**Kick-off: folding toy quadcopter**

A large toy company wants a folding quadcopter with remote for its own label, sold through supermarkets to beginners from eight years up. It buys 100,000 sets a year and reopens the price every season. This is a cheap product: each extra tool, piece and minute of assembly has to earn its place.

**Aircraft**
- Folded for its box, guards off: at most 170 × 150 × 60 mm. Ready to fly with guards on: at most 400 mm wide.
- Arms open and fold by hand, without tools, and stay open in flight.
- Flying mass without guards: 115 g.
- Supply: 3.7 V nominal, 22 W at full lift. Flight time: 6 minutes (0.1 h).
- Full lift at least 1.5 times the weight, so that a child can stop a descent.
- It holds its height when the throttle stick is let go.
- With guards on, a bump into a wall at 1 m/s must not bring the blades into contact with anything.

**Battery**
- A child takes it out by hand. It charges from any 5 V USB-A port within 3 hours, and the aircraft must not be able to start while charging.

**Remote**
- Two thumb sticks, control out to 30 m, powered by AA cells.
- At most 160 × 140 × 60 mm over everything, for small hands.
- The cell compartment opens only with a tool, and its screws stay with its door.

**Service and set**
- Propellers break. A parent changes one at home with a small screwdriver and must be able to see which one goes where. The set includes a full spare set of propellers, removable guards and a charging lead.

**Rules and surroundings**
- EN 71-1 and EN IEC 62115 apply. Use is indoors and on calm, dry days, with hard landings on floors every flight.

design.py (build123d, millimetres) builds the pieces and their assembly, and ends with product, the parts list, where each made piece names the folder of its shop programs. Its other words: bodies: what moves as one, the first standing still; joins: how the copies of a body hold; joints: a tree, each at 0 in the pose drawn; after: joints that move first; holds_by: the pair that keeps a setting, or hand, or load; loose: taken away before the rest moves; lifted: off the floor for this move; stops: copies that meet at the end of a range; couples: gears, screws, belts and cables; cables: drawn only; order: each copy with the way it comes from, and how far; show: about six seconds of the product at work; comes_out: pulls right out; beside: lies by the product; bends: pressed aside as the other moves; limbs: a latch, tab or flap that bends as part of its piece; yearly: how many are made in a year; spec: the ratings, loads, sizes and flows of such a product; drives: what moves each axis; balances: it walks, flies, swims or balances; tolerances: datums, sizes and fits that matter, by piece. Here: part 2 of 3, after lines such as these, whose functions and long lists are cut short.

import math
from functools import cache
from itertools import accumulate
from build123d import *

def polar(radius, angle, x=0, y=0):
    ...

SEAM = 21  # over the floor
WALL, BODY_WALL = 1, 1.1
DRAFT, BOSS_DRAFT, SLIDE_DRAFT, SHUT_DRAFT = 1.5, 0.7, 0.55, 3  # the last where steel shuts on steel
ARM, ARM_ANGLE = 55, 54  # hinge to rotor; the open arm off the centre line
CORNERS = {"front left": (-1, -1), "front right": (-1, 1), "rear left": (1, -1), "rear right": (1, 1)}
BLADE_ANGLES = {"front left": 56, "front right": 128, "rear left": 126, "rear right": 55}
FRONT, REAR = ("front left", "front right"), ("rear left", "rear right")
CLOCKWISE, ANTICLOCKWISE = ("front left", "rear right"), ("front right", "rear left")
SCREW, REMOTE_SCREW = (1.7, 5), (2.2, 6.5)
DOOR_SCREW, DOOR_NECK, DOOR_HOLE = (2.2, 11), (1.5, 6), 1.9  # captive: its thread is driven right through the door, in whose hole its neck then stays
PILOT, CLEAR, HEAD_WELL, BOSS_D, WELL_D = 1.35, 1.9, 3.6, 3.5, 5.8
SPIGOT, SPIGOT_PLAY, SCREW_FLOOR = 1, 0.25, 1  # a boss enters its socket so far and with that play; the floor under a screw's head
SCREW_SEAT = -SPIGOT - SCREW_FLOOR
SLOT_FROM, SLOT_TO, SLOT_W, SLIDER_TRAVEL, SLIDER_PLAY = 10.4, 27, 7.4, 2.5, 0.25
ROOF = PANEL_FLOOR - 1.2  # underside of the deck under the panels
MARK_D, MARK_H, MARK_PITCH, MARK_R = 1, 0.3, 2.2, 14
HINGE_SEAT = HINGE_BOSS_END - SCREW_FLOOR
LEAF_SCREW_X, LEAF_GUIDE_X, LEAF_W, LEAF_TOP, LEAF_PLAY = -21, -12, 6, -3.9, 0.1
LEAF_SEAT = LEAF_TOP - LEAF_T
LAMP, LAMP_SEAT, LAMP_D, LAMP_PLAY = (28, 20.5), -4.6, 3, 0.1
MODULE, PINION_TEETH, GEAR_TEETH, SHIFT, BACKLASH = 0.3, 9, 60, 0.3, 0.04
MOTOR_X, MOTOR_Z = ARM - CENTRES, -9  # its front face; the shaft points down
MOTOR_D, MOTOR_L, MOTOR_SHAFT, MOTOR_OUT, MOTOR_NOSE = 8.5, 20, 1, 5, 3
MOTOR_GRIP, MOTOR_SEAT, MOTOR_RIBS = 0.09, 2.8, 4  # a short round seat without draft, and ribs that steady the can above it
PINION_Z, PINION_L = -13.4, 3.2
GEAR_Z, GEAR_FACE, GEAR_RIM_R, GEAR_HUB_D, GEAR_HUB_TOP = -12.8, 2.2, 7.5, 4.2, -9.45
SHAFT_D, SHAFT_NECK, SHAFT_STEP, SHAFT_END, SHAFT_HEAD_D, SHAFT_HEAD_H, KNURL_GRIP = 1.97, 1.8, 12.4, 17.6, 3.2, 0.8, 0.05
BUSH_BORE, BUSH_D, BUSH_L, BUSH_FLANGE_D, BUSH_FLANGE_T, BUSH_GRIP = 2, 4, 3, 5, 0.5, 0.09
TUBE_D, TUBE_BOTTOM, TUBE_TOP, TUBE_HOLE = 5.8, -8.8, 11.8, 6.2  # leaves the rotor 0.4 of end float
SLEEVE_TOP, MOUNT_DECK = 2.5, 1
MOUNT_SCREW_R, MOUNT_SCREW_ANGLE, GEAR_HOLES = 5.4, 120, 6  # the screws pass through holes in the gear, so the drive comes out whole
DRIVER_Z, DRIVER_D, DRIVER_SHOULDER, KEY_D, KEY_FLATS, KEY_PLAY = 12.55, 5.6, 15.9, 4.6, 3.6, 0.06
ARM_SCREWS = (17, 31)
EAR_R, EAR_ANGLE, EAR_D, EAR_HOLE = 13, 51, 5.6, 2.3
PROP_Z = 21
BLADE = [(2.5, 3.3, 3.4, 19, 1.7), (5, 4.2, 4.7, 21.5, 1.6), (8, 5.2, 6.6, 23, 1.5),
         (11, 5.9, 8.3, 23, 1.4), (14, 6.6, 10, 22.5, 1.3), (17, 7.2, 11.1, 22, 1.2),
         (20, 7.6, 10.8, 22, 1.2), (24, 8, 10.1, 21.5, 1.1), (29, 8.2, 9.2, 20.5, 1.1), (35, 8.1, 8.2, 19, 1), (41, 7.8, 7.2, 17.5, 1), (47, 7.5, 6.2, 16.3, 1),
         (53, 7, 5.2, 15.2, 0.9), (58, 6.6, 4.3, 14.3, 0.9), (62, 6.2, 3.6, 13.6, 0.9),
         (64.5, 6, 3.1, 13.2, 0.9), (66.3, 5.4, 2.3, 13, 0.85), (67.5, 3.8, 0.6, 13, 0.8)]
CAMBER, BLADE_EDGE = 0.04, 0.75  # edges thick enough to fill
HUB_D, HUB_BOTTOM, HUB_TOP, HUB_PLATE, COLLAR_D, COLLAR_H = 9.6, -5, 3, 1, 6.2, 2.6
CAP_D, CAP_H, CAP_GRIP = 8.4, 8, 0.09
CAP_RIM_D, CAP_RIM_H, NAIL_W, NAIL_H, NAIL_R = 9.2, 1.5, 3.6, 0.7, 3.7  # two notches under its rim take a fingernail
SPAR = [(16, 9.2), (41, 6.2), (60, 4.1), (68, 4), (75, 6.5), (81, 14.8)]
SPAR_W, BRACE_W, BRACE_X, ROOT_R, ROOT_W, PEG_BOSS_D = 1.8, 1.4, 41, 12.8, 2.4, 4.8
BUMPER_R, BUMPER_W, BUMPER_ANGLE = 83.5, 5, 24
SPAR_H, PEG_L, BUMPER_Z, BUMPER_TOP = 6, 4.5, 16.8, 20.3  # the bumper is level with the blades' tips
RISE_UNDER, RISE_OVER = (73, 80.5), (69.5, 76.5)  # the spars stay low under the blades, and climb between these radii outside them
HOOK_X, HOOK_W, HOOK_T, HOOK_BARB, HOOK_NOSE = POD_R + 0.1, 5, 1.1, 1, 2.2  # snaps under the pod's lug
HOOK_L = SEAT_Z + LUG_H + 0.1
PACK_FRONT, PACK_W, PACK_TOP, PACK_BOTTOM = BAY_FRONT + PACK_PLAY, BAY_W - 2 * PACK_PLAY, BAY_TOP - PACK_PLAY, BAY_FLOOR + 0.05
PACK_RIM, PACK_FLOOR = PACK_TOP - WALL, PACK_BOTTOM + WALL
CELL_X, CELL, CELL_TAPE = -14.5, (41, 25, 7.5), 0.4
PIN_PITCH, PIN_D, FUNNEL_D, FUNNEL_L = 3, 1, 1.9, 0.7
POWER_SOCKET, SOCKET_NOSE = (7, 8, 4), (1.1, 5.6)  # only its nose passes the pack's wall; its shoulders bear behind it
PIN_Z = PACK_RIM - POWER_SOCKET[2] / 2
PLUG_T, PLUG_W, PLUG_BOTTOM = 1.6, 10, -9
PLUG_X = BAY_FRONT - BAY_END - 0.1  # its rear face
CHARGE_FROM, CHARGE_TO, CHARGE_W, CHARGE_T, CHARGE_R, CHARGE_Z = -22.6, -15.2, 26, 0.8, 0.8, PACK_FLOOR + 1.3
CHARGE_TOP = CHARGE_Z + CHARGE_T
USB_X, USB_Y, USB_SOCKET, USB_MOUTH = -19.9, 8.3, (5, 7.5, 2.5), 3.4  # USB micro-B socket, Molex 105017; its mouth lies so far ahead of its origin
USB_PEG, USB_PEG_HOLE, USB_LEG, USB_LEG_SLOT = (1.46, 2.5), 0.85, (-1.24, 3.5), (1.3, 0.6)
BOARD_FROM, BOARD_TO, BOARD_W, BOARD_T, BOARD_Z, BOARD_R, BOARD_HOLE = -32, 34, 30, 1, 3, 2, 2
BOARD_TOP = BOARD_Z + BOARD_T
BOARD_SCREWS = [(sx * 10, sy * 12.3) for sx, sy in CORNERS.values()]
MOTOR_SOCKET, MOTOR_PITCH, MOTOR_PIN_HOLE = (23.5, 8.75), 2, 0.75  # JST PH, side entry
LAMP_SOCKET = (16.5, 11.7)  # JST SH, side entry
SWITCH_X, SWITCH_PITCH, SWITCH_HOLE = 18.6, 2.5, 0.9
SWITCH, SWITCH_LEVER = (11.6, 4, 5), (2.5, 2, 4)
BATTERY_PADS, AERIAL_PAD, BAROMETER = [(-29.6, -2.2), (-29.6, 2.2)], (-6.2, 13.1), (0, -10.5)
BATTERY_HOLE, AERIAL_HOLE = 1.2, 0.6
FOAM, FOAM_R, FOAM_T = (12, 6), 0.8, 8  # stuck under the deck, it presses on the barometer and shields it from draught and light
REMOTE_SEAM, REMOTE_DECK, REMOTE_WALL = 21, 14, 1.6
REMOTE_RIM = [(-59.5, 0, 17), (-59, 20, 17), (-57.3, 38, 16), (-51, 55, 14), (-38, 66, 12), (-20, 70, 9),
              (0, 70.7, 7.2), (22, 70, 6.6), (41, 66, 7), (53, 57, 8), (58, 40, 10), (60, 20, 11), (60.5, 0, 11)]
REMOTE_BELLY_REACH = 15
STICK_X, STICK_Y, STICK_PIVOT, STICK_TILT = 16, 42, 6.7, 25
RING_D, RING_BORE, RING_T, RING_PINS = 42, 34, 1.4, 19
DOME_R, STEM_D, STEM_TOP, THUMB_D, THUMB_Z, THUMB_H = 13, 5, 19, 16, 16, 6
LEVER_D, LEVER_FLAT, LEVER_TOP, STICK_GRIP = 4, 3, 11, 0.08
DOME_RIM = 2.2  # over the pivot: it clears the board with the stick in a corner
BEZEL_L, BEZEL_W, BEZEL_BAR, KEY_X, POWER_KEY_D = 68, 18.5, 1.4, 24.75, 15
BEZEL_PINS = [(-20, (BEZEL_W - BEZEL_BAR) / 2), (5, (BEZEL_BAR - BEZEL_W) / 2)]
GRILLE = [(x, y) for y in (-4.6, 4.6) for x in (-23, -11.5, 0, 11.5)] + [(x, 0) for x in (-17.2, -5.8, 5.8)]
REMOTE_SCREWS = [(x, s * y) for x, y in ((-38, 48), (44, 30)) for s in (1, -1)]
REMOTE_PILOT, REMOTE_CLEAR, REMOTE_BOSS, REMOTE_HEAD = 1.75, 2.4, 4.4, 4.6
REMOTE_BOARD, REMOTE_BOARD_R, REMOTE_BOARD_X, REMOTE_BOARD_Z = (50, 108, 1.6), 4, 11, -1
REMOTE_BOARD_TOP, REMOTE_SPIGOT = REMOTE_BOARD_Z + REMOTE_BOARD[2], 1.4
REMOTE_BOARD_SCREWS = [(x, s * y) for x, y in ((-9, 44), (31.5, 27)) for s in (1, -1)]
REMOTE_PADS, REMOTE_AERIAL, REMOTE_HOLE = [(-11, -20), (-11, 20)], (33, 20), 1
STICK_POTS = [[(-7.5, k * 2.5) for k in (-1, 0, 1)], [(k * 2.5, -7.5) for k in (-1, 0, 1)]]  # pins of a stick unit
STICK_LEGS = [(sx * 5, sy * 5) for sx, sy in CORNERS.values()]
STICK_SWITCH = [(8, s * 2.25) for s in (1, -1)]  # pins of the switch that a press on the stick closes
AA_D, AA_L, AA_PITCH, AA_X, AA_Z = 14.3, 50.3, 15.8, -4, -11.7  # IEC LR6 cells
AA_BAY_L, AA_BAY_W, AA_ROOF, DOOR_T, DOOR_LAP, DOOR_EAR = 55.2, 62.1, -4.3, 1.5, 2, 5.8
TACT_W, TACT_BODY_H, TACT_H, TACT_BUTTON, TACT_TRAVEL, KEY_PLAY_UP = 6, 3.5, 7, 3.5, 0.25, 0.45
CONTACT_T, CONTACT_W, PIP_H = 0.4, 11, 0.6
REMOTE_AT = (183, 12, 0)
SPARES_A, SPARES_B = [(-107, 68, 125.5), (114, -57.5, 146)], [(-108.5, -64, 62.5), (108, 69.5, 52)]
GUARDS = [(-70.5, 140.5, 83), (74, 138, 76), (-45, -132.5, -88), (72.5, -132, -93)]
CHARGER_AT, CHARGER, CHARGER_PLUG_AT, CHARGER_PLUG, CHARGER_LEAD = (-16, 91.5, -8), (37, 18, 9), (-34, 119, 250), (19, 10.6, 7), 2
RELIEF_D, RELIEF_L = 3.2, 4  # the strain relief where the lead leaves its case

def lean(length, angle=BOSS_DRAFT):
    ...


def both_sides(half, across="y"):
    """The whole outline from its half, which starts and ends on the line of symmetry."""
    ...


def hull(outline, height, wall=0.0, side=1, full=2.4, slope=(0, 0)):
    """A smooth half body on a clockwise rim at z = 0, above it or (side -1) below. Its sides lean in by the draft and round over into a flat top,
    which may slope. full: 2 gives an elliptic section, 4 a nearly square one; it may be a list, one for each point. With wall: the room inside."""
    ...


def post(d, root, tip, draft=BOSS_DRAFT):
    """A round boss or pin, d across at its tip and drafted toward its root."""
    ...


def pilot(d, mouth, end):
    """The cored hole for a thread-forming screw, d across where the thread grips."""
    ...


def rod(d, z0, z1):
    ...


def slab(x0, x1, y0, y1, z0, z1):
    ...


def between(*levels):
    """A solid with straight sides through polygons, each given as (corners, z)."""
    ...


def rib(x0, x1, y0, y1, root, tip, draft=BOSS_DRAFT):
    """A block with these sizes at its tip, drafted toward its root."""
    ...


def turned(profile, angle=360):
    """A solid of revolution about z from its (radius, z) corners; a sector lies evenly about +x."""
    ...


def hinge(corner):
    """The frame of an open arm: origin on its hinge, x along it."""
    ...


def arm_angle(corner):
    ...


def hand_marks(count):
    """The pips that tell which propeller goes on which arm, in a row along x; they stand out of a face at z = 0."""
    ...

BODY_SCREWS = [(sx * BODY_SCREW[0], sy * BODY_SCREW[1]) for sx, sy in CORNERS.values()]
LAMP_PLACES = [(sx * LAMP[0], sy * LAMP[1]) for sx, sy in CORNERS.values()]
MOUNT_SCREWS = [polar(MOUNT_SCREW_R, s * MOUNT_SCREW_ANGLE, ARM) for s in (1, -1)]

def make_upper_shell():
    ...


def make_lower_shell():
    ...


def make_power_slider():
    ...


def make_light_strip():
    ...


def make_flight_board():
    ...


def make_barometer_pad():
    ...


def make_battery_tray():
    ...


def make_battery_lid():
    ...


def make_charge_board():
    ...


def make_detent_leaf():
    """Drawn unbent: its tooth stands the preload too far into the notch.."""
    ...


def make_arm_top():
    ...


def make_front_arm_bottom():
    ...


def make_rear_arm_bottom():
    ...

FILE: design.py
def make_motor_mount():
    """Holds the motor and both bushes, so that one mould sets the gears' centres.."""
    sleeve, seat = MOTOR_D + 1.8, (BUSH_D - BUSH_GRIP) / 2
    with BuildPart() as mount:
        with BuildSketch():
            with Locations((ARM, 0)):
                Circle(TUBE_D / 2 + 0.6)
            with Locations(*MOUNT_SCREWS):
                Circle(BOSS_D / 2 + 0.3)
            x, y = MOUNT_SCREWS[0]
            half = [(MOTOR_X + 3, 3), (x - 0.6, y + 1.7), (x + 1.7, y + 0.6), (ARM + 2.4, 1.8)]
            Polygon(*half[::-1], *[(u, -v) for u, v in half], align=None)
        extrude(amount=MOUNT_DECK, taper=DRAFT)
        with Locations((ARM, 0)):
            add([post(TUBE_D, 0, TUBE_TOP, 0.55), post(TUBE_D, 0, TUBE_BOTTOM, 0.55)])
        with Locations((MOTOR_X, 0)):
            add([post(sleeve, 0, MOTOR_Z - WALL, 0.55), post(sleeve + 0.15, 0, SLEEVE_TOP, 0.55)])
        add(rib(MOTOR_X + 4.6, ARM - 2.4, -0.4, 0.4, 0.5, TUBE_BOTTOM + 0.5))
        with Locations((ARM, 0)):
            add(turned([(0, TUBE_BOTTOM), (seat + 0.3, TUBE_BOTTOM), (seat, TUBE_BOTTOM + 0.3),
                        (seat, TUBE_BOTTOM + BUSH_L), (1.7, TUBE_BOTTOM + BUSH_L + 0.3), (1.6, 0),
                        (1.7, TUBE_TOP - BUSH_L - 0.3), (seat, TUBE_TOP - BUSH_L), (seat, TUBE_TOP - 0.3), (seat + 0.3, TUBE_TOP), (0, TUBE_TOP)]),
                mode=Mode.SUBTRACT)
        with Locations((MOTOR_X, 0)):
            bore = (MOTOR_D - MOTOR_GRIP) / 2
            mouth = bore + 0.1 + lean(SLEEVE_TOP - MOTOR_Z - MOTOR_SEAT, SLIDE_DRAFT)
            add(turned([(0, MOTOR_Z - WALL), (2.3, MOTOR_Z - WALL), (2.3, MOTOR_Z), (bore, MOTOR_Z),
                        (bore, MOTOR_Z + MOTOR_SEAT), (bore + 0.1, MOTOR_Z + MOTOR_SEAT + 0.3), (mouth, SLEEVE_TOP - 0.3), (mouth + 0.25, SLEEVE_TOP),
                        (0, SLEEVE_TOP)]), mode=Mode.SUBTRACT)
            with PolarLocations(0, MOTOR_RIBS, 45):
                add(turned([(bore, MOTOR_Z + MOTOR_SEAT), (mouth + 0.2, MOTOR_Z + MOTOR_SEAT), (mouth + 0.2, SLEEVE_TOP - 0.3), (mouth, SLEEVE_TOP - 0.3),
                            (mouth - 0.11, SLEEVE_TOP - 1)], 10))
        with Locations(*MOUNT_SCREWS):
            add(rod(CLEAR, -1, 2), mode=Mode.SUBTRACT)
    return mount.part


def teeth(count, shift):
    """The outline of an involute wheel of 20 degrees, with a tooth on +x."""
    angle, pitch = math.radians(20), MODULE * count / 2
    base, root, tip = pitch * math.cos(angle), pitch - MODULE * (1.25 - shift), pitch + MODULE * (1 + shift)
    involute = lambda a: math.tan(a) - a
    half = lambda r: math.degrees((math.pi / 2 + 2 * shift * math.tan(angle) - BACKLASH / MODULE) / count + involute(angle) - involute(math.acos(min(base / r, 1))))
    start = max(root, base)
    with BuildSketch() as wheel:
        with BuildLine():
            for k in range(count):
                at, step = 360 * k / count, 360 / count
                for s in (1, -1):
                    ThreePointArc(*[polar(r, at + s * half(r)) for r in (start, (start + tip) / 2, tip)])
                    if root < start:
                        Line(polar(root, at + s * half(start)), polar(start, at + s * half(start)))
                Line(polar(tip, at - half(tip)), polar(tip, at + half(tip)))
                Line(polar(root, at + half(start)), polar(root, at + step - half(start)))
        make_face()
    return wheel.sketch


def make_rotor_gear():
    bore = (SHAFT_D - KNURL_GRIP) / 2
    with BuildPart() as gear:
        with BuildSketch(Plane.XY.offset(GEAR_Z)):
            add(teeth(GEAR_TEETH, -SHIFT), rotation=180 / GEAR_TEETH)
            Circle(GEAR_RIM_R, mode=Mode.SUBTRACT)
        extrude(amount=GEAR_FACE)
        add([rod(2 * GEAR_RIM_R + 0.4, GEAR_Z, GEAR_Z + WALL), rod(GEAR_HUB_D, GEAR_Z, GEAR_HUB_TOP)])
        add(turned([(0, GEAR_Z), (bore + 0.3, GEAR_Z), (bore, GEAR_Z + 0.3), (bore, GEAR_HUB_TOP), (0, GEAR_HUB_TOP)]),
            mode=Mode.SUBTRACT)
        with PolarLocations(MOUNT_SCREW_R, GEAR_HOLES):
            add(rod(HEAD_WELL, GEAR_Z, GEAR_HUB_TOP), mode=Mode.SUBTRACT)
    return gear.part


SHAFT_PROFILE = [(0, GEAR_Z - SHAFT_HEAD_H), (SHAFT_HEAD_D / 2 - 0.2, GEAR_Z - SHAFT_HEAD_H),
                 (SHAFT_HEAD_D / 2, GEAR_Z - SHAFT_HEAD_H + 0.2),
                 (SHAFT_HEAD_D / 2, GEAR_Z), (SHAFT_D / 2 + 0.15, GEAR_Z),
                 (SHAFT_D / 2, GEAR_Z + 0.15), (SHAFT_D / 2, SHAFT_STEP - 0.2), (SHAFT_NECK / 2, SHAFT_STEP),
                 (SHAFT_NECK / 2, SHAFT_END - 0.3), (SHAFT_NECK / 2 - 0.2, SHAFT_END), (0, SHAFT_END)]


def make_rotor_shaft():
    """Knurled under the gear and on the neck, which is thinner so that its knurl passes the bushes."""
    with BuildPart() as shaft:
        with BuildSketch(Plane.XZ):
            Polygon(*SHAFT_PROFILE, align=None)
        revolve(axis=Axis.Z)
    return shaft.part


def key_section(play):
    with BuildSketch() as section:
        Circle(KEY_D / 2 + play)
        Rectangle(2 * KEY_D, KEY_FLATS + 2 * play, mode=Mode.INTERSECT)
    return section.sketch


def make_propeller_driver():
    top, bore = PROP_Z + HUB_TOP - HUB_PLATE, (SHAFT_NECK - KNURL_GRIP) / 2
    with BuildPart() as driver:
        add(turned([(0, DRIVER_Z), (DRIVER_D / 2 - 0.6, DRIVER_Z), (DRIVER_D / 2, DRIVER_SHOULDER), (0, DRIVER_SHOULDER)]))
        with BuildSketch(Plane.XY.offset(DRIVER_SHOULDER)):
            add(key_section(0))
        extrude(amount=top - DRIVER_SHOULDER, taper=0.55)
        chamfer(driver.edges().group_by(Axis.Z)[-1], 0.3)
        add(turned([(0, DRIVER_Z), (bore + 0.3, DRIVER_Z), (bore, DRIVER_Z + 0.3), (bore, SHAFT_END), (PILOT / 2, SHAFT_END), (PILOT / 2, top), (0, top)]),
            mode=Mode.SUBTRACT)
    return driver.part


def camber_line(row, share):
    """The point at that share of the chord behind the leading edge, on the blade along +x of the propeller that turns anticlockwise."""
    radius, lead, trail, angle, _ = row
    y = lead - share * (lead + trail)
    return Vector(radius, y, lean(1, angle) * y + CAMBER * (lead + trail) * 4 * share * (1 - share))


def blade_section(row):
    shares = (0, 0.15, 0.35, 0.65, 1)
    depth = [Vector(0, 0, (BLADE_EDGE + (row[4] - BLADE_EDGE) * full) / 2) for full in (0, 0.8, 1, 0.7, 0)]
    upper, lower = ([camber_line(row, share) + d * side for share, d in zip(shares, depth)] for side in (1, -1))
    return Wire([Edge.make_spline(upper, parameters=list(shares)), Edge.make_line(upper[-1], lower[-1]),
                 Edge.make_spline(lower[::-1], parameters=[1 - s for s in shares[::-1]]), Edge.make_line(lower[0], upper[0])])


def anticlockwise_propeller(pips):
    radius, collar = HUB_D / 2, HUB_TOP + COLLAR_H
    row = min(BLADE, key=lambda section: abs(section[0] - MARK_R))
    mark = camber_line(row, 0.4) + Vector(0, 0, row[4] / 2)
    with BuildPart() as propeller:
        add(turned([(0, HUB_BOTTOM), (radius - 0.08, HUB_BOTTOM), (radius, 0), (radius - 0.06, HUB_TOP - 0.4),
                    (radius - 0.4, HUB_TOP), (COLLAR_D / 2, HUB_TOP), (COLLAR_D / 2, collar - 0.3),
                    (COLLAR_D / 2 - 0.3, collar), (COLLAR_D / 2 - WALL, collar), (COLLAR_D / 2 - WALL, HUB_TOP), (0, HUB_TOP)]))
        with PolarLocations(0, 2):
            add(Solid.make_loft([blade_section(row) for row in BLADE]))
            add([Pos(mark) * Rot(row[3] / 2, 0, 0) * pip for pip in hand_marks(pips)])
        with BuildSketch(Plane.XY.offset(HUB_BOTTOM)):  # keyed on the driver's flats
            add(key_section(KEY_PLAY))
        extrude(amount=HUB_TOP - HUB_PLATE - HUB_BOTTOM, taper=0.55, mode=Mode.SUBTRACT)
        add(rod(CLEAR, 0, collar), mode=Mode.SUBTRACT)
    return propeller.part


def make_propeller_a():
    """Turns clockwise, seen from above."""
    with BuildPart() as propeller:
        add(anticlockwise_propeller(1).mirror(Plane.XZ))
    return propeller.part


def make_propeller_b():
    """Turns anticlockwise, seen from above."""
    return anticlockwise_propeller(2)


def nail_notches():
    return [rib(-NAIL_W / 2, NAIL_W / 2, *sorted((s * NAIL_R, s * CAP_RIM_D)), -0.5, NAIL_H, 3) for s in (1, -1)]


def make_cap():
    radius, bore, waist = CAP_D / 2, (COLLAR_D - CAP_GRIP) / 2, COLLAR_H + 0.3
    with BuildPart() as cap:
        with BuildSketch(Plane.XZ):
            with BuildLine():
                Polyline((bore, waist), (bore, 0.3), (bore + 0.3, 0), (CAP_RIM_D / 2, 0), (CAP_RIM_D / 2 - 0.05, CAP_RIM_H),
                         (radius - 0.05, CAP_RIM_H + 0.2), (radius - 0.1, waist))
                Spline((radius - 0.1, waist), (0.68 * radius, CAP_H - 1.4), (0, CAP_H), tangents=[(-0.04, 1), (-1, 0)])
                Line((0, CAP_H), (0, CAP_H - WALL))
                Spline((bore, waist), (0.68 * radius - 0.8, CAP_H - 2), (0, CAP_H - WALL), tangents=[(-0.04, 1), (-1, 0)])
            make_face()
        revolve(axis=Axis.Z)
        add(nail_notches(), mode=Mode.SUBTRACT)
    return cap.part


def guard_ramp(low, high, rise):
    """All under a face round the rotor's axis that climbs from low to high between the two radii of rise."""
    return turned([(0, -30), (120, -30), (120, high), (rise[1], high), (rise[0], low), (0, low)])


def spar(points):
    """An upright, drafted wall along a smooth line."""
    line, levels = Edge.make_spline([(x, y, 0) for x, y in points]), []
    for z in (0, BUMPER_TOP):
        half = SPAR_W / 2 - lean(z, SLIDE_DRAFT)
        left, right = ([line.position_at(k / 12) + line.tangent_at(k / 12).rotate(Axis.Z, turn) * half + Vector(0, 0, z) for k in range(13)]
                       for turn in (90, -90))
        even = list(range(13))
        levels.append(Wire([Edge.make_spline(right, parameters=even), Edge.make_line(right[-1], left[-1]),
                            Edge.make_spline(left[::-1], parameters=even), Edge.make_line(left[0], right[0])]))
    return Solid.make_loft(levels, ruled=True)


def hook_window():
    """The way down through the root for the steel that forms the top of the hook's barb."""
    return rib(HOOK_X - 3, HOOK_X, -HOOK_W / 2 - 0.3, HOOK_W / 2 + 0.3, SPAR_H + 1, -HOOK_L, SHUT_DRAFT)


def make_guard():
    pegs, peg = [polar(EAR_R, s * EAR_ANGLE) for s in (1, -1)], EAR_HOLE / 2 + 0.03
    barb, back = HOOK_X - HOOK_BARB, HOOK_X + HOOK_T
    with BuildPart() as guard:
        add([spar([(x, s * y) for x, y in [pegs[0], *SPAR]]) for s in (1, -1)])
        add(guard_ramp(SPAR_H, BUMPER_TOP, RISE_OVER), mode=Mode.INTERSECT)
        add(guard_ramp(0, BUMPER_Z, RISE_UNDER), mode=Mode.SUBTRACT)
        with BuildSketch(Plane.XY.offset(BUMPER_Z)):
            SlotArc(Edge.make_circle(BUMPER_R, start_angle=-BUMPER_ANGLE, end_angle=BUMPER_ANGLE), BUMPER_W)
        extrude(amount=BUMPER_TOP - BUMPER_Z, taper=DRAFT)
        with BuildSketch():
            SlotArc(Edge.make_circle(ROOT_R, start_angle=-EAR_ANGLE, end_angle=EAR_ANGLE), ROOT_W)
            SlotArc(Edge.make_three_point_arc((BRACE_X - 2.5, -SPAR[1][1] - 0.2), (BRACE_X + 1, 0), (BRACE_X - 2.5, SPAR[1][1] + 0.2)), BRACE_W)
        extrude(amount=SPAR_H, taper=BOSS_DRAFT)
        with Locations(*pegs):
            add([post(PEG_BOSS_D, 0, SPAR_H), turned([(0, 0), (peg, 0), (peg - 0.05, -PEG_L + 0.4), (peg - 0.4, -PEG_L), (0, -PEG_L)])])
            add(post(PEG_BOSS_D - 2.8, SPAR_H + 1, SPAR_W), mode=Mode.SUBTRACT)
        # The hook hangs from a bridge behind its window
        add(rib(HOOK_X - 0.5, back + HOOK_T, -HOOK_W, HOOK_W, 0, SPAR_H))
        add(rib(barb + 0.1, back, -HOOK_W / 2, HOOK_W / 2, 0, -HOOK_L - HOOK_NOSE, SHUT_DRAFT))
        add(hook_window(), mode=Mode.SUBTRACT)
        with BuildSketch(Plane.XZ):  # the barb's lead-in
            Polygon((barb - 0.3, -HOOK_L), (barb - 0.3, -HOOK_L - HOOK_NOSE), (HOOK_X + 0.2, -HOOK_L - HOOK_NOSE), align=None)
        extrude(amount=HOOK_W, both=True, mode=Mode.SUBTRACT)
    return guard.part


# ---------------------------------------------------------------- remote

STICKS = [(STICK_X, s * STICK_Y) for s in (1, -1)]
STICK_PINS = STICK_POTS[0] + STICK_POTS[1] + STICK_LEGS + STICK_SWITCH
AA_ROWS = [k * AA_PITCH for k in (-1.5, -0.5, 0.5, 1.5)]
AA_FROM, AA_TO = AA_X - AA_BAY_L / 2, AA_X + AA_BAY_L / 2
DOOR_Z = -REMOTE_SEAM + DOOR_T + 0.1  # its inner face
DOOR_SCREWS = [(AA_FROM - DOOR_EAR, 0), (AA_TO + DOOR_EAR, 0)]
DOOR_BOSS_D, DOOR_BOSS_H = 7, 2
DOOR_SEAT = DOOR_Z + DOOR_BOSS_H - DOOR_T  # under a screw's head
DOOR_PILOT_END = DOOR_SEAT + DOOR_SCREW[1] + 0.8


@cache
def remote_skin(side, wall=0.0):
    if side > 0:
        return hull(both_sides(REMOTE_RIM), REMOTE_DECK, wall, 1, 2.6)
    return hull(both_sides([(x, y, REMOTE_BELLY_REACH) for x, y, _ in REMOTE_RIM]), REMOTE_SEAM, wall, -1, 2.8)


def make_remote_top():
    under, mouth = REMOTE_DECK - REMOTE_WALL, DOME_R - 0.2
    with BuildPart() as top:
        add(remote_skin(1))
        add(remote_skin(1, REMOTE_WALL), mode=Mode.SUBTRACT)
        with Locations(*STICKS):  # a shallow dish round each stick
            add(turned([(mouth, under - 2.4), (mouth + 0.6, under - 2.4), (RING_BORE / 2 + 0.9, under + 0.2), (mouth, under + 0.2)]))
            add(turned([(0, 0), (mouth + 0.5, 0), (mouth, REMOTE_DECK - 2.4), (RING_BORE / 2, REMOTE_DECK), (0, REMOTE_DECK)]), mode=Mode.SUBTRACT)
        with Locations(*REMOTE_SCREWS):
            add(post(REMOTE_BOSS, under + 0.4, -REMOTE_SPIGOT))
            add(pilot(REMOTE_PILOT, -REMOTE_SPIGOT, under - 0.3), mode=Mode.SUBTRACT)
        with BuildSketch(Plane.XY.offset(under - 0.5)):
            with Locations(*GRILLE):
                SlotOverall(5, 1.5)
            with Locations((KEY_X, 0)):
                Circle(POWER_KEY_D / 2 + 0.2)
            with Locations(*BEZEL_PINS, *[(x + s * RING_PINS, y) for x, y in STICKS for s in (1, -1)]):
                Circle(0.7)
        extrude(amount=REMOTE_WALL + 1, mode=Mode.SUBTRACT)
    return top.part


def cell_bay():
    """The pocket for four cells in the remote's underside, with the step for its door."""
    with BuildPart() as bay:
        add(rib(AA_FROM, AA_TO, -AA_BAY_W / 2, AA_BAY_W / 2, -REMOTE_SEAM - 1, AA_ROOF, 0.55))
        for k, y in enumerate((-AA_PITCH, 0, AA_PITCH)):  # dividers; a bridge contact is pressed in behind one end of each
            x0, x1 = (AA_FROM + 1.1, AA_TO + 1) if k == 1 else (AA_FROM - 1, AA_TO - 1.1)
            add(rib(x0, x1, y - 0.6, y + 0.6, AA_ROOF + 0.5, AA_Z + 2.5), mode=Mode.SUBTRACT)
        with BuildSketch(Plane.XY.offset(DOOR_Z)):
            add(door_plan(0.4))
        extrude(amount=-DOOR_T - 1)
        with Locations(*DOOR_SCREWS):
            add(post(DOOR_BOSS_D + 0.3, DOOR_Z - 1, DOOR_Z + DOOR_BOSS_H))
    return bay.part


def door_plan(play):
    with BuildSketch() as plan:
        with Locations((AA_X, 0)):
            RectangleRounded(AA_BAY_L + 2 * (DOOR_LAP + play), AA_BAY_W + 2 * (DOOR_LAP + play), 2 + play)
            SlotCenterToCenter(AA_BAY_L + 2 * DOOR_EAR, DOOR_BOSS_D + 1.6 + 2 * play)
    return plan.sketch


def make_remote_bottom():
    floor, seat = -REMOTE_SEAM + REMOTE_WALL, -REMOTE_SPIGOT - REMOTE_WALL
    with BuildPart() as bosses:
        add(rib(AA_FROM - REMOTE_WALL, AA_TO + REMOTE_WALL, -AA_BAY_W / 2 - REMOTE_WALL, AA_BAY_W / 2 + REMOTE_WALL, floor - 0.3, AA_ROOF + REMOTE_WALL, 0.55))
        with BuildSketch(Plane.XY.offset(floor - 0.3)):
            add(door_plan(REMOTE_WALL))
        extrude(amount=REMOTE_WALL + 0.2)
        with Locations(*DOOR_SCREWS):
            add([post(DOOR_BOSS_D + 3, floor, DOOR_Z + DOOR_BOSS_H + 1.4), post(REMOTE_BOSS + 0.6, floor, DOOR_PILOT_END + 1.3)])
        with Locations(*REMOTE_SCREWS):
            add(post(REMOTE_HEAD + 3, floor - 0.6, 0))
        with Locations(*REMOTE_BOARD_SCREWS):
            add(post(REMOTE_BOSS, floor - 0.3, REMOTE_BOARD_Z, 0.55))
    with BuildPart() as openings:
        add(cell_bay())
        with Locations(*DOOR_SCREWS):  # the thread backs out into a counterbore, and stays on the door
            grip = DOOR_SEAT + DOOR_NECK[1]
            add([post(REMOTE_CLEAR + 0.1, DOOR_Z, grip), pilot(REMOTE_PILOT, grip - 0.1, DOOR_PILOT_END)])
        with Locations(*REMOTE_SCREWS):
            add([rod(REMOTE_CLEAR, seat - 1, 1), post(REMOTE_BOSS + SPIGOT_PLAY, 1, -REMOTE_SPIGOT, 3), post(REMOTE_HEAD, -REMOTE_SEAM - 1, seat)])
        with Locations(*REMOTE_BOARD_SCREWS):
            add(pilot(REMOTE_PILOT, REMOTE_BOARD_Z + 0.1, floor + 2))
        for y in (AA_ROWS[0], AA_ROWS[-1]):  # for the terminals' solder tags
            add(slab(AA_FROM, AA_FROM + 1, y - 1.5, y + 1.5, AA_ROOF - 0.5, 0))
    with BuildPart() as bottom:
        add(remote_skin(-1))
        add(remote_skin(-1, REMOTE_WALL), mode=Mode.SUBTRACT)
        add(bosses.part)
        add(openings.part, mode=Mode.SUBTRACT)
    return bottom.part


def make_remote_door():
    with BuildPart() as door:
        with BuildSketch(Plane.XY.offset(DOOR_Z)):
            add(door_plan(0))
        extrude(amount=-DOOR_T)
        with Locations(*DOOR_SCREWS):
            add(post(DOOR_BOSS_D, DOOR_Z, DOOR_Z + DOOR_BOSS_H))
            add([rod(DOOR_HOLE, DOOR_Z, DOOR_Z + DOOR_BOSS_H), post(REMOTE_HEAD, DOOR_Z - DOOR_T, DOOR_SEAT)], mode=Mode.SUBTRACT)
        for x in (-15, 15):  # ribs that keep the cells up
            add(rib(AA_X + x - 0.5, AA_X + x + 0.5, -AA_BAY_W / 2 + 1, AA_BAY_W / 2 - 1, DOOR_Z, AA_Z - AA_D / 2 - 0.1))
    return door.part


def make_stick_ring():
    inner, outer = RING_BORE / 2, RING_D / 2
    with BuildPart() as ring:
        add(turned([(inner, 0), (outer, 0), (outer - 0.1, RING_T), (inner + 0.1, RING_T)]))
        fillet(ring.edges().group_by(Axis.Z)[-1], 0.7)
        with PolarLocations(RING_PINS, 2):
            add(rod(1.3, -REMOTE_WALL + 0.2, 0))
    return ring.part


def make_centre_bezel():
    with BuildPart() as bezel:
        with BuildSketch():
            SlotOverall(BEZEL_L, BEZEL_W)
            SlotOverall(BEZEL_L - 2 * BEZEL_BAR, BEZEL_W - 2 * BEZEL_BAR, mode=Mode.SUBTRACT)
            with Locations((KEY_X, 0)):
                Circle(BEZEL_W / 2 - 0.2)
                Circle(BEZEL_W / 2 - BEZEL_BAR + 0.05, mode=Mode.SUBTRACT)
        extrude(amount=1)
        with Locations(*BEZEL_PINS):
            add(rod(1.3, -REMOTE_WALL + 0.2, 0))
    return bezel.part


def make_power_key():
    radius, top, flange, foot = POWER_KEY_D / 2, REMOTE_DECK + 1.6, REMOTE_DECK - REMOTE_WALL - KEY_PLAY_UP, REMOTE_BOARD_TOP + TACT_H
    with BuildPart() as key:
        add(turned([(0, foot), (1.1, foot), (1.2, top - 1.4), (radius - 1.25, top - 1.3), (radius - 1.15, flange - 1.1),
                    (radius + 1.3, flange - 1.1), (radius + 1.3, flange), (radius, flange),
                    (radius - 0.05, top - 0.5), (radius - 0.6, top), (radius - 2, top), (0, top - 0.2)]))
    return key.part


def lever_section(play=0.0):
    with BuildSketch() as section:
        Circle(LEVER_D / 2 + play)
        Rectangle(2 * LEVER_D, LEVER_FLAT + 2 * play, mode=Mode.INTERSECT)
    return section.sketch


def make_stick():
    """A dome that closes the dish, and the stem; z = 0 on the pivot."""
    with BuildPart() as stick:
        Sphere(DOME_R)
        Sphere(DOME_R - 1.2, mode=Mode.SUBTRACT)
        split(bisect_by=Plane.XY.offset(DOME_RIM))
        add([post(STEM_D, DOME_R - 0.8, STEM_TOP, 0.55), post(LEVER_D + 2, DOME_R - 0.9, LEVER_TOP - 5)])
        chamfer(stick.edges().group_by(Axis.Z)[-1], 0.3)
        add(post(2.4, STEM_TOP + 1, LEVER_TOP + 1.4), mode=Mode.SUBTRACT)
        with BuildSketch(Plane.XY.offset(LEVER_TOP)):
            add(lever_section(-STICK_GRIP / 2))
        extrude(amount=-6, mode=Mode.SUBTRACT)
    return stick.part


def make_stick_cap():
    radius, bore, top = THUMB_D / 2, (STEM_D - STICK_GRIP) / 2, THUMB_Z + THUMB_H
    with BuildPart() as cap:
        add(turned([(1.5, STEM_TOP), (bore, STEM_TOP), (bore + 0.02, THUMB_Z + 0.3), (bore + 0.3, THUMB_Z),
                    (bore + 1.2, THUMB_Z), (bore + 1.3, top - 2.2), (radius - 1.3, top - 1.5), (radius - 1.2, top - 3.2),
                    (radius, top - 3.2), (radius - 0.1, top - 0.7), (radius - 0.8, top), (radius - 2, top), (1.6, top - 1)]))
    return cap.part


def make_remote_board():
    with BuildPart() as board:
        with BuildSketch():
            with Locations((REMOTE_BOARD_X, 0)):
                RectangleRounded(*REMOTE_BOARD[:2], REMOTE_BOARD_R)
            with Locations(*REMOTE_BOARD_SCREWS):
                Circle(REMOTE_CLEAR / 2, mode=Mode.SUBTRACT)
            with Locations(*REMOTE_PADS, *[(x + u, y + v) for x, y in STICKS for u, v in STICK_PINS]):
                Circle(REMOTE_HOLE / 2, mode=Mode.SUBTRACT)
            with Locations(REMOTE_AERIAL):
                Circle(AERIAL_HOLE / 2, mode=Mode.SUBTRACT)
        extrude(amount=REMOTE_BOARD[2])
    return board.part


# ---------------------------------------------------------------- bought parts

def make_screw(d, length):
    """Thread-forming, with a cross-recessed pan head."""
    head, high = 0.95 * d, 0.83 * d
    with BuildPart() as screw:
        add(turned([(0, -length), (0.1 * d, -length), (d / 2, 0.8 * d - length), (d / 2, 0), (head, 0), (head, 0.5 * high), (0.68 * head, high), (0, high)]))
        with PolarLocations(0, 2, angular_range=180):
            add(between(([(-0.15 * d, -0.1 * d), (0.15 * d, -0.1 * d), (0.15 * d, 0.1 * d), (-0.15 * d, 0.1 * d)], 0.3 * high),
                        ([(-0.55 * d, -0.1 * d), (0.55 * d, -0.1 * d), (0.55 * d, 0.1 * d), (-0.55 * d, 0.1 * d)], high)), mode=Mode.SUBTRACT)
    return screw.part


def make_door_screw():
    """Necked under its head, so that it stays in the door."""
    with BuildPart() as screw:
        add(make_screw(*DOOR_SCREW))
        add(rod(DOOR_SCREW[0] + 1, -DOOR_NECK[1], 0) - rod(DOOR_NECK[0], -DOOR_NECK[1], 0), mode=Mode.SUBTRACT)
    return screw.part


def make_motor_can():
    with BuildPart() as can:
        with Locations((0, 0, -MOTOR_L / 2)):
            Cylinder(MOTOR_D / 2, MOTOR_L)
        fillet(can.edges().group_by(Axis.Z)[-1], 0.4)
        with Locations((0, 0, 0.2)):
            Cylinder(MOTOR_NOSE / 2, 0.6)
        with Locations((0, 0, -MOTOR_L)):
            Cylinder(MOTOR_D / 2 - 0.5, 0.8, mode=Mode.SUBTRACT)  # the brush cap lies inside the rim
        with PolarLocations(MOTOR_D * 0.3, 3, 90):
            Hole(0.35, 0.6)
        with Locations((0, 0, 0.5)):
            Hole(MOTOR_SHAFT / 2 + 0.03, MOTOR_L - 1.5)
    return can.part


def make_motor_shaft():
    """With the brass pinion that the motor's maker fits."""
    with BuildPart() as shaft:
        add(rod(MOTOR_SHAFT, 3 - MOTOR_L, MOTOR_OUT))
        chamfer(shaft.edges().group_by(Axis.Z)[-1], 0.1)
        with BuildSketch(Plane.XY.offset(MOTOR_Z - PINION_Z)):
            add(teeth(PINION_TEETH, SHIFT))
        extrude(amount=-PINION_L)
    return shaft.part


def make_bush():
    """Its flange stands on z = 0."""
    with BuildPart() as bush:
        add(turned([(BUSH_BORE / 2, -BUSH_L), (BUSH_D / 2 - 0.2, -BUSH_L), (BUSH_D / 2, 0.2 - BUSH_L), (BUSH_D / 2, 0),
                    (BUSH_FLANGE_D / 2, 0), (BUSH_FLANGE_D / 2, BUSH_FLANGE_T), (BUSH_BORE / 2, BUSH_FLANGE_T)]))
    return bush.part


def make_lamp():
    with BuildPart() as lamp:
        add([rod(LAMP_D + 0.8, 0, 1), rod(LAMP_D, 1, 3.7)])
        with Locations((0, 0, 3.7)):
            Sphere(LAMP_D / 2)
        with Locations((1.25, 0, -2), (-1.25, 0, -2)):
            Box(0.5, 0.5, 4)
    return lamp.part


def make_switch_body():
    length, width, high = SWITCH
    with BuildPart() as body:
        with Locations((0, 0, high / 2)):
            Box(length - 0.4, width - 0.4, high)
            with Locations((0, 0, 0.4)):
                Box(length, width, high - 0.8)
        with Locations((0, 0, high)):
            Box(SWITCH_LEVER[0] + SLIDER_TRAVEL + 0.2, SWITCH_LEVER[1] + 0.2, 2, mode=Mode.SUBTRACT)
        with Locations(*[(k * SWITCH_PITCH, 0, -1.2) for k in (-1, 0, 1)]):
            Box(0.6, 0.4, 4)
    return body.part


def make_switch_lever():
    with BuildPart() as lever:
        with Locations((-SLIDER_TRAVEL / 2, 0, SWITCH[2] - 0.95)):
            Box(*SWITCH_LEVER[:2], SWITCH_LEVER[2] + 0.95, align=(Align.CENTER, Align.CENTER, Align.MIN))
    return lever.part

def make_motor_socket():
    """JST PH, two poles; the mouth faces +y."""
    with BuildPart() as socket:
        add(slab(-2.95, 2.95, -1.35, 6.25, 0, 4.8))
        add([slab(-2.4, 2.4, 1.2, 7, 0.6, 4.2), slab(-0.6, 0.6, 2.5, 7, 4, 5)], mode=Mode.SUBTRACT)
        with Locations((MOTOR_PITCH / 2, 0, -1.7), (-MOTOR_PITCH / 2, 0, -1.7)):
            Box(0.5, 0.5, 3.4)
    return socket.part


def make_motor_plug():
    with BuildPart() as plug:
        add([slab(-2.42, 2.42, 1.2, 6.25, 0.6, 4.2), slab(-2.9, 2.9, 6.25, 7.4, 0.4, 4.6), slab(-0.5, 0.5, 2.7, 6.3, 4, 4.7)])
    return plug.part


def make_lamp_socket():
    """JST SH, two poles; the mouth faces +y."""
    with BuildPart() as socket:
        add(slab(-2, 2, -1.7, 2.55, 0, 2.9))
        add(slab(-1.5, 1.5, -0.5, 3, 0.5, 2.4), mode=Mode.SUBTRACT)
    return socket.part


def make_lamp_plug():
    with BuildPart() as plug:
        add([slab(-1.52, 1.52, -0.5, 2.55, 0.5, 2.4), slab(-2, 2, 2.55, 4, 0.2, 2.8)])
    return plug.part


def make_bay_plug():
    with BuildPart() as plug:
        add(slab(PLUG_X - PLUG_T, PLUG_X, -PLUG_W / 2, PLUG_W / 2, PLUG_BOTTOM, BOARD_Z - 0.1))
        with BuildSketch(Plane.YZ.offset(PLUG_X - PLUG_T - 2)):
            with Locations((PIN_PITCH / 2, PIN_Z), (-PIN_PITCH / 2, PIN_Z)):
                Circle(PIN_D / 2)
        extrude(amount=PLUG_T + 8.5)
        chamfer(plug.edges().group_by(Axis.X)[-1], 0.3)
    return plug.part


def make_power_socket():
    length, width, high = POWER_SOCKET
    with BuildPart() as socket:
        add([slab(0, SOCKET_NOSE[0], -SOCKET_NOSE[1] / 2, SOCKET_NOSE[1] / 2, -high, 0), slab(SOCKET_NOSE[0], length, -width / 2, width / 2, -high, 0)])
        with Locations(*[Pos(0, s * PIN_PITCH / 2, -high / 2) * Rot(0, 90, 0) for s in (1, -1)]):  # a funnel leads each pin in
            add(turned([(0, 0), (FUNNEL_D / 2, 0), (PIN_D / 2 + 0.02, FUNNEL_L), (PIN_D / 2 + 0.02, length - 1), (0, length - 1)]), mode=Mode.SUBTRACT)
    return socket.part


def make_charge_socket():
    """Takes a USB micro-B plug, 6.85 x 1.8; z = 0 on the board, in which four legs are soldered."""
    length, width, high = USB_SOCKET
    floor = length - USB_MOUTH - 1
    with BuildPart() as socket:
        add(slab(-USB_MOUTH, length - USB_MOUTH, -width / 2, width / 2, 0, high))
        add(slab(-USB_MOUTH, floor, -3.45, 3.45, high / 2 - 0.93, high / 2 + 0.93), mode=Mode.SUBTRACT)
        add(slab(1 - USB_MOUTH, floor, -2.3, 2.3, high / 2 - 0.1, high / 2 + 0.5))
        with Locations(*[(x, s * y) for x, y in (USB_PEG, USB_LEG) for s in (1, -1)]):
            add(slab(-0.3, 0.3, -0.12, 0.12, -CHARGE_T - 0.2, 0))
    return socket.part


def make_cell():
    """With its protection board under tape at the front, and a pad of foam tape beneath."""
    length, width, high = CELL
    with BuildPart() as cell:
        add(slab(3.5, length, -width / 2, width / 2, CELL_TAPE, CELL_TAPE + high))
        fillet(cell.edges().filter_by(Axis.X), 1.5)
        add([slab(0, 3.5, -width / 2 + 1.5, width / 2 - 1.5, 2, 6.5), slab(6, 30, -9, 9, 0, CELL_TAPE)])
    return cell.part


def make_stick_unit():
    """The frame of a two-axis stick, with its potentiometers and its push switch; z = 0 on the board."""
    pivot = STICK_PIVOT - REMOTE_BOARD_TOP
    with BuildPart() as unit:
        add([slab(-6, 6, -6, 6, 0, pivot + 3), slab(-9, -6, -4.5, 4.5, 0, pivot + 3), slab(-4.5, 4.5, -9, -6, 0, pivot + 3)])
        add(slab(6, 9.5, -3, 3, 0, 4))
        with Locations(*STICK_PINS):
            add(slab(-0.3, 0.3, -0.3, 0.3, -2.6, 0))
        with Locations((0, 0, pivot)):
            Sphere(4.55, mode=Mode.SUBTRACT)
            add(turned([(0, 0), (2.5, 0), (4.7, 3.1), (0, 3.1)]), mode=Mode.SUBTRACT)
    return unit.part


def make_stick_yoke():
    with BuildPart() as yoke:
        Sphere(4.5)
        Sphere(3.05, mode=Mode.SUBTRACT)
        Box(10, 10, 2, mode=Mode.INTERSECT)
    return yoke.part


def make_stick_lever():
    with BuildPart() as lever:
        Sphere(3)
        extrude(lever_section(), amount=LEVER_TOP)
    return lever.part


def make_tact_body():
    side = TACT_W / 2
    with BuildPart() as body:
        add(slab(-side, side, -side, side, 0, TACT_BODY_H))
        add(rod(TACT_BUTTON + 0.2, TACT_BODY_H - 1.3, TACT_BODY_H), mode=Mode.SUBTRACT)
        with GridLocations(TACT_W + 1.4, 4.5, 2, 2):
            add(slab(-0.8, 0.8, -0.35, 0.35, 0, 0.3))
    return body.part


def make_tact_button():
    with BuildPart() as button:
        add(rod(TACT_BUTTON, TACT_BODY_H - 0.8, TACT_H))
    return button.part


def make_aa_cell():
    with BuildPart() as cell:
        add(rod(AA_D, 0, AA_L - 1.2))
        chamfer(cell.edges().filter_by(GeomType.CIRCLE), 0.4)
        add(rod(5.1, AA_L - 1.2, AA_L))
    return cell.part


def make_contact(pip=None, spring=None):
    """A plate on x = 0 with a pip for a cell's plus and a conical spring, drawn pressed, for a minus, each at that y."""
    places = [y for y in (pip, spring) if y is not None]
    half, reach = (AA_PITCH - 0.6 if len(places) > 1 else CONTACT_W / 2), AA_BAY_L - AA_L - CONTACT_T - PIP_H + 0.2
    with BuildPart() as contact:
        add(slab(0, CONTACT_T, -half, half, -CONTACT_W / 2, CONTACT_W / 2))
        if len(places) > 1:  # a lance that grips behind the divider
            add(slab(0, 1.08, -1, 1, -CONTACT_W / 2, CONTACT_W / 2))
        else:  # the solder tag, barbed to grip in the roof
            add([slab(0, CONTACT_T, -1.5, 1.5, 0, 11.5), slab(0, 1.02, -1.52, 1.52, AA_ROOF - AA_Z, AA_ROOF - AA_Z + REMOTE_WALL)])
        if pip is not None:
            add(Pos(0, pip) * Rot(0, 90, 0) * post(3, CONTACT_T, CONTACT_T + PIP_H, 45))
        if spring is not None:
            add(Pos(0, spring) * Rot(0, 90, 0) * turned([(3.6, CONTACT_T), (4.2, CONTACT_T), (2.2, reach), (1.6, reach)]))
    return contact.part


def make_charger_case():
    with BuildPart() as case:
        Box(*CHARGER, align=(Align.CENTER, Align.CENTER, Align.MIN))
        fillet(case.edges(), 1.5)
        with Locations(Pos(-CHARGER[0] / 2, 0, CHARGER[2] / 2) * Rot(0, -90, 0)):
            add(post(RELIEF_D, 0, RELIEF_L, 8))
    return case.part


def make_plug_grip():
    length, width, high = CHARGER_PLUG
    with BuildPart() as grip:
        with BuildSketch():
            Polygon((-length / 2 - 3, -2), (-length / 2 + 3, -width / 2), (length / 2, -width / 2),
                    (length / 2, width / 2), (-length / 2 + 3, width / 2), (-length / 2 - 3, 2), align=None)
        extrude(amount=high)
        fillet(grip.edges(), 1.2)
    return grip.part


def make_usb_shell(length, width, high):
    """The metal shell of a USB plug along +x: type A is 12 x 4.5, micro-B 6.85 x 1.8."""
    with BuildPart() as shell:
        add(slab(0, length, -width / 2, width / 2, -high / 2, high / 2))
        add(slab(length / 4, length, -width / 2 + 0.3, width / 2 - 0.3, -0.1 * high, high / 2 - 0.3), mode=Mode.SUBTRACT)
        with Locations((0.55 * length, width / 4), (0.55 * length, -width / 4)):
            add(slab(-width / 12, width / 12, -width / 10, width / 10, 0, high), mode=Mode.SUBTRACT)
    return shell.part


# ---------------------------------------------------------------- assembly

BODY, FLIP = Pos(0, 0, SEAM), Rot(180, 0, 0)
ARMS = {corner: BODY * hinge(corner) for corner in CORNERS}
ROTORS = {corner: arm * Pos(ARM, 0) for corner, arm in ARMS.items()}
BLADES = {corner: rotor * Rot(0, 0, BLADE_ANGLES[corner] - arm_angle(corner)) for corner, rotor in ROTORS.items()}
MOTORS = {corner: arm * Pos(MOTOR_X, 0, MOTOR_Z) * FLIP for corner, arm in ARMS.items()}
LAMPS = [BODY * Pos(x, y, LAMP_SEAT + 1) * FLIP * Rot(0, 0, 90) for x, y in LAMP_PLACES]
MOTOR_SOCKETS, LAMP_SOCKETS = ([BODY * Pos(sx * x, sy * y, BOARD_TOP) * Rot(0, 0, 90 - 90 * sy) for sx, sy in CORNERS.values()]
                               for x, y in (MOTOR_SOCKET, LAMP_SOCKET))
SWITCH_AT = BODY * Pos(SWITCH_X, 0, BOARD_TOP) * Rot(0, 0, 180)


def lying(x, y, direction, z=0):
    return Pos(x, y, z) * Rot(0, 0, direction)


REMOTE, CHARGER_PLACE, PLUG_PLACE = lying(*REMOTE_AT, REMOTE_SEAM), lying(*CHARGER_AT), lying(*CHARGER_PLUG_AT)
GUARD_TILT = math.degrees(math.atan2(HOOK_L + HOOK_NOSE, RISE_UNDER[0] - HOOK_X - HOOK_T))  # it rests on its hook and the knees of its spars
GUARD_LYING = Rot(0, GUARD_TILT, 0) * Pos(-HOOK_X - HOOK_T, 0, HOOK_L + HOOK_NOSE)

if __name__ == "__main__":
    screw, remote_screw, door_screw, leaf = make_screw(*SCREW), make_screw(*REMOTE_SCREW), make_door_screw(), make_detent_leaf()
    arm_top, front_bottom, rear_bottom = make_arm_top(), make_front_arm_bottom(), make_rear_arm_bottom()
    mount, bush, can, motor_shaft = make_motor_mount(), make_bush(), make_motor_can(), make_motor_shaft()
    gear, shaft, driver, cap = make_rotor_gear(), make_rotor_shaft(), make_propeller_driver(), make_cap()
    propeller_a, propeller_b, guard, lamp = make_propeller_a(), make_propeller_b(), make_guard(), make_lamp()
    motor_socket, motor_plug, lamp_socket, lamp_plug = make_motor_socket(), make_motor_plug(), make_lamp_socket(), make_lamp_plug()
    ring, stick, stick_cap, stick_unit, stick_lever = make_stick_ring(), make_stick(), make_stick_cap(), make_stick_unit(), make_stick_lever()
    stick_yoke, aa_cell, bridge = make_stick_yoke(), make_aa_cell(), make_contact(-AA_PITCH / 2, AA_PITCH / 2)
    plus = AA_BAY_L / 2 - CONTACT_T - PIP_H
    assembly = Compound(children=[
        BODY * make_lower_shell(),  # Lower shell-1
        BODY * make_upper_shell(),  # Upper shell-1
        BODY * make_light_strip(),  # Light strip-1
        BODY * make_power_slider(),  # Power slider-1
        *[BODY * Pos(x, y, SCREW_SEAT) * FLIP * screw for x, y in BODY_SCREWS],  # Body screw
        *[arm * Pos(0, 0, HINGE_SEAT) * FLIP * screw for arm in ARMS.values()],  # Hinge screw
        *[arm * leaf for arm in ARMS.values()],  # Detent leaf
        *[arm * Pos(LEAF_SCREW_X, 0, LEAF_SEAT - SCREW_FLOOR) * FLIP * screw for arm in ARMS.values()],  # Leaf screw
        *[place * lamp for place in LAMPS],  # Lamp
        BODY * Pos(0, 0, BOARD_Z) * make_flight_board(),  # Flight board-1
        *[BODY * Pos(x, y, BOARD_TOP) * screw for x, y in BOARD_SCREWS],  # Board screw
        BODY * Pos(*BAROMETER, ROOF - FOAM_T) * make_barometer_pad(),  # Barometer pad-1
        SWITCH_AT * make_switch_body(),  # Slide switch-1
        SWITCH_AT * make_switch_lever(),  # Switch lever-1
        *[place * motor_socket for place in MOTOR_SOCKETS],  # Motor socket
        *[place * motor_plug for place in MOTOR_SOCKETS],  # Motor plug
        *[place * lamp_socket for place in LAMP_SOCKETS],  # Lamp socket
        *[place * lamp_plug for place in LAMP_SOCKETS],  # Lamp plug
        BODY * make_bay_plug(),  # Bay plug-1
        BODY * make_battery_tray(),  # Battery tray-1
        BODY * make_battery_lid(),  # Battery lid-1
        BODY * Pos(CELL_X, 0, PACK_FLOOR) * make_cell(),  # Flight cell-1
        BODY * Pos(PACK_FRONT, 0, PACK_RIM) * make_power_socket(),  # Power socket-1
        BODY * Pos(0, 0, CHARGE_Z) * make_charge_board(),  # Charge board-1
        BODY * Pos(USB_X, USB_Y, CHARGE_TOP) * make_charge_socket(),  # Charging socket-1
        *[arm * arm_top for arm in ARMS.values()],  # Arm top
        *[ARMS[corner] * front_bottom for corner in FRONT],  # Front arm bottom
        *[ARMS[corner] * rear_bottom for corner in REAR],  # Rear arm bottom
        *[arm * Pos(x, 0, SCREW_SEAT) * FLIP * screw for arm in ARMS.values() for x in ARM_SCREWS],  # Arm screw
        *[arm * mount for arm in ARMS.values()],  # Motor mount
        *[arm * Pos(x, y) * FLIP * screw for arm in ARMS.values() for x, y in MOUNT_SCREWS],  # Mount screw
        *[rotor * place * bush for rotor in ROTORS.values() for place in (Pos(0, 0, TUBE_TOP), Pos(0, 0, TUBE_BOTTOM) * FLIP)],  # Bush
        *[MOTORS[corner] * can for corner in CLOCKWISE],  # Motor A
        *[MOTORS[corner] * motor_shaft for corner in CLOCKWISE],  # Motor shaft A
        *[MOTORS[corner] * can for corner in ANTICLOCKWISE],  # Motor B
        *[MOTORS[corner] * motor_shaft for corner in ANTICLOCKWISE],  # Motor shaft B
        *[rotor * gear for rotor in ROTORS.values()],  # Rotor gear
        *[rotor * shaft for rotor in ROTORS.values()],  # Rotor shaft
        *[place * driver for place in BLADES.values()],  # Propeller driver
        *[BLADES[corner] * Pos(0, 0, PROP_Z) * propeller_a for corner in CLOCKWISE],  # Propeller A
        *[BLADES[corner] * Pos(0, 0, PROP_Z) * propeller_b for corner in ANTICLOCKWISE],  # Propeller B
        *[place * Pos(0, 0, PROP_Z + HUB_TOP) * screw for place in BLADES.values()],  # Propeller screw
        *[place * Pos(0, 0, PROP_Z + HUB_TOP) * cap for place in BLADES.values()],  # Cap
        *[lying(*at, -HUB_BOTTOM) * propeller_a for at in SPARES_A],  # Propeller A
        *[lying(*at, -HUB_BOTTOM) * propeller_b for at in SPARES_B],  # Propeller B
        *[lying(*at) * GUARD_LYING * guard for at in GUARDS],  # Guard
        CHARGER_PLACE * make_charger_case(),  # Charger-1
        CHARGER_PLACE * Pos(CHARGER[0] / 2, 0, CHARGER[2] / 2) * make_usb_shell(12, 12, 4.5),  # Charger USB shell-1
        PLUG_PLACE * make_plug_grip(),  # Charging plug-1
        PLUG_PLACE * Pos(CHARGER_PLUG[0] / 2, 0, CHARGER_PLUG[2] / 2) * make_usb_shell(6.5, 6.85, 1.8),  # Charging plug shell-1
        REMOTE * make_remote_bottom(),  # Remote bottom-1
        REMOTE * make_remote_top(),  # Remote top-1
        REMOTE * make_remote_door(),  # Remote door-1
        REMOTE * Pos(0, 0, REMOTE_BOARD_Z) * make_remote_board(),  # Remote board-1
        *[REMOTE * Pos(x, y, REMOTE_BOARD_TOP) * remote_screw for x, y in REMOTE_BOARD_SCREWS],  # Remote board screw
        *[REMOTE * Pos(x, y, -REMOTE_SPIGOT - REMOTE_WALL) * FLIP * remote_screw for x, y in REMOTE_SCREWS],  # Remote screw
        *[REMOTE * Pos(x, y, DOOR_SEAT) * FLIP * door_screw for x, y in DOOR_SCREWS],  # Door screw
        *[REMOTE * Pos(x, y, REMOTE_DECK) * ring for x, y in STICKS],  # Stick ring
        REMOTE * Pos(0, 0, REMOTE_DECK) * make_centre_bezel(),  # Centre bezel-1
        REMOTE * Pos(KEY_X, 0) * make_power_key(),  # Power key-1
        REMOTE * Pos(KEY_X, 0, REMOTE_BOARD_TOP) * make_tact_body(),  # Key switch-1
        REMOTE * Pos(KEY_X, 0, REMOTE_BOARD_TOP) * make_tact_button(),  # Key switch button-1
        *[REMOTE * Pos(x, y, REMOTE_BOARD_TOP) * stick_unit for x, y in STICKS],  # Stick unit
        *[REMOTE * Pos(x, y, STICK_PIVOT) * stick_yoke for x, y in STICKS],  # Stick yoke
        *[REMOTE * Pos(x, y, STICK_PIVOT) * stick_lever for x, y in STICKS],  # Stick lever
        *[REMOTE * Pos(x, y, STICK_PIVOT) * stick for x, y in STICKS],  # Stick
        *[REMOTE * Pos(x, y, STICK_PIVOT) * stick_cap for x, y in STICKS],  # Stick cap
        *[REMOTE * Pos(AA_X, y, AA_Z) * Rot(0, 90 * (-1) ** k, 0) * Pos(0, 0, plus - AA_L) * aa_cell for k, y in enumerate(AA_ROWS)],  # AA cell
        *[REMOTE * Pos(x, y, AA_Z) * Rot(0, turn, 0) * bridge
          for x, y, turn in ((AA_TO, -AA_PITCH, 180), (AA_FROM, 0, 0), (AA_TO, AA_PITCH, 180))],  # Bridge contact
        REMOTE * Pos(AA_FROM, AA_ROWS[0], AA_Z) * make_contact(spring=0),  # Minus contact-1
        REMOTE * Pos(AA_FROM, AA_ROWS[-1], AA_Z) * make_contact(pip=0),  # Plus contact-1
    ])


# ---------------------------------------------------------------- product

def at(place, *point):
    return [round(v, 3) for v in (place * Pos(*point)).position]


def way(place, *direction):
    return [round(v, 4) for v in (place * Pos(*direction)).position - place.position]


def copies(name, *numbers):
    return [f"{name}-{n}" for n in numbers]


def made(folder, material, finish, **more):
    return {"folder": folder, "material": material, "finish": finish, **more}


def bought(name, material, finish, grams, **more):
    return {"bought": name, "material": material, "finish": finish, "grams": grams, **more}


def seats(*features):
    """Round faces that are held within limits, each as (a point on it, the limits)."""
    return {"features": [{"at": [round(v, 3) for v in point], "size": list(limits)} for point, limits in features]}


def put(names, direction=(0, 0, 1), travel=40):
    return {"put": [names] if isinstance(names, str) else names, "from": list(direction), "travel": travel}


def lead(d, colour, *stretches):
    """A cable through stretches (body, frame, points); it runs smoothly from each point to the next."""
    points = [(body, Vector(at(place, *p))) for body, place, run in stretches for p in run]
    ahead = [(b[1] - a[1]).normalized() for a, b in zip(points, points[1:])]
    ways = [(a + b).normalized() for a, b in zip(ahead[:1] + ahead, ahead + ahead[-1:])]
    return {"d": d, "finish": f"{colour} plastic", "through": [[body, [round(v, 2) for v in p], [round(v, 3) for v in w]]
                                                               for (body, p), w in zip(points, ways)]}


UP, DOWN, FOUR = (0, 0, 1), (0, 0, -1), (1, 2, 3, 4)
GREY, ORANGE, BLACK, PALE, YELLOW = "#b4b9bd plastic", "#fb5a24 plastic", "#24262c plastic", "#8d939b plastic", "#c9bd4a plastic"
NUMBER = {corner: n for n, corner in enumerate(CORNERS, 1)}
PROPELLER, MOTOR, PINION = (dict(zip(CLOCKWISE + ANTICLOCKWISE, copies(f"{name} A", 1, 2) + copies(f"{name} B", 1, 2)))
                            for name in ("Propeller", "Motor", "Motor shaft"))
ARM_BOTTOM = dict(zip(FRONT + REAR, copies("Front arm bottom", 1, 2) + copies("Rear arm bottom", 1, 2)))
HANDS = {"right": 2, "left": 1}
MOTOR_NAMES = {hand: f"coreless motor 8.5 x 20, 3.7 V, 50000 rpm, {turning}, with fitted pinion of 9 teeth, module 0.3"
               for hand, turning in (("A", "clockwise, red and blue leads"), ("B", "anticlockwise, white and black leads"))}
SWITCH_NAME, TACT_NAME = "slide switch SPDT, 11.6 x 4, 2.5 mm travel, lever 4", "push switch 6 x 6 x 7, surface mount, 1.6 N"
STICK_NAME = "two-axis thumb stick unit with push switch, 10 kohm potentiometers, self-centring"
CHARGER_NAME, PLUG_NAME = "USB-A charging lead, 5 V, with a limiter of 0.5 A", "USB micro-B plug, moulded on the charging lead"
SPARE = copies("Propeller A", 3, 4) + copies("Propeller B", 3, 4) + copies("Guard", *FOUR)
CONTACTS = copies("Bridge contact", 1, 2, 3) + ["Minus contact-1", "Plus contact-1"]
CHARGING_LEAD = ["Charger-1", "Charger USB shell-1", "Charging plug-1", "Charging plug shell-1"]
REMOTE_MOVING = ["Power key-1", "Key switch button-1"] + [c for name in ("Stick yoke", "Stick lever", "Stick", "Stick cap") for c in copies(name, 1, 2)]
REMOTE_COPIES = (["Remote bottom-1", "Remote top-1", "Remote door-1", "Remote board-1", "Centre bezel-1", "Key switch-1"] + CONTACTS
                 + [c for name in ("Remote board screw", "Remote screw", "AA cell") for c in copies(name, *FOUR)]
                 + [c for name in ("Door screw", "Stick ring", "Stick unit") for c in copies(name, 1, 2)])


def pair(name, n):
    return copies(name, 2 * n - 1, 2 * n)
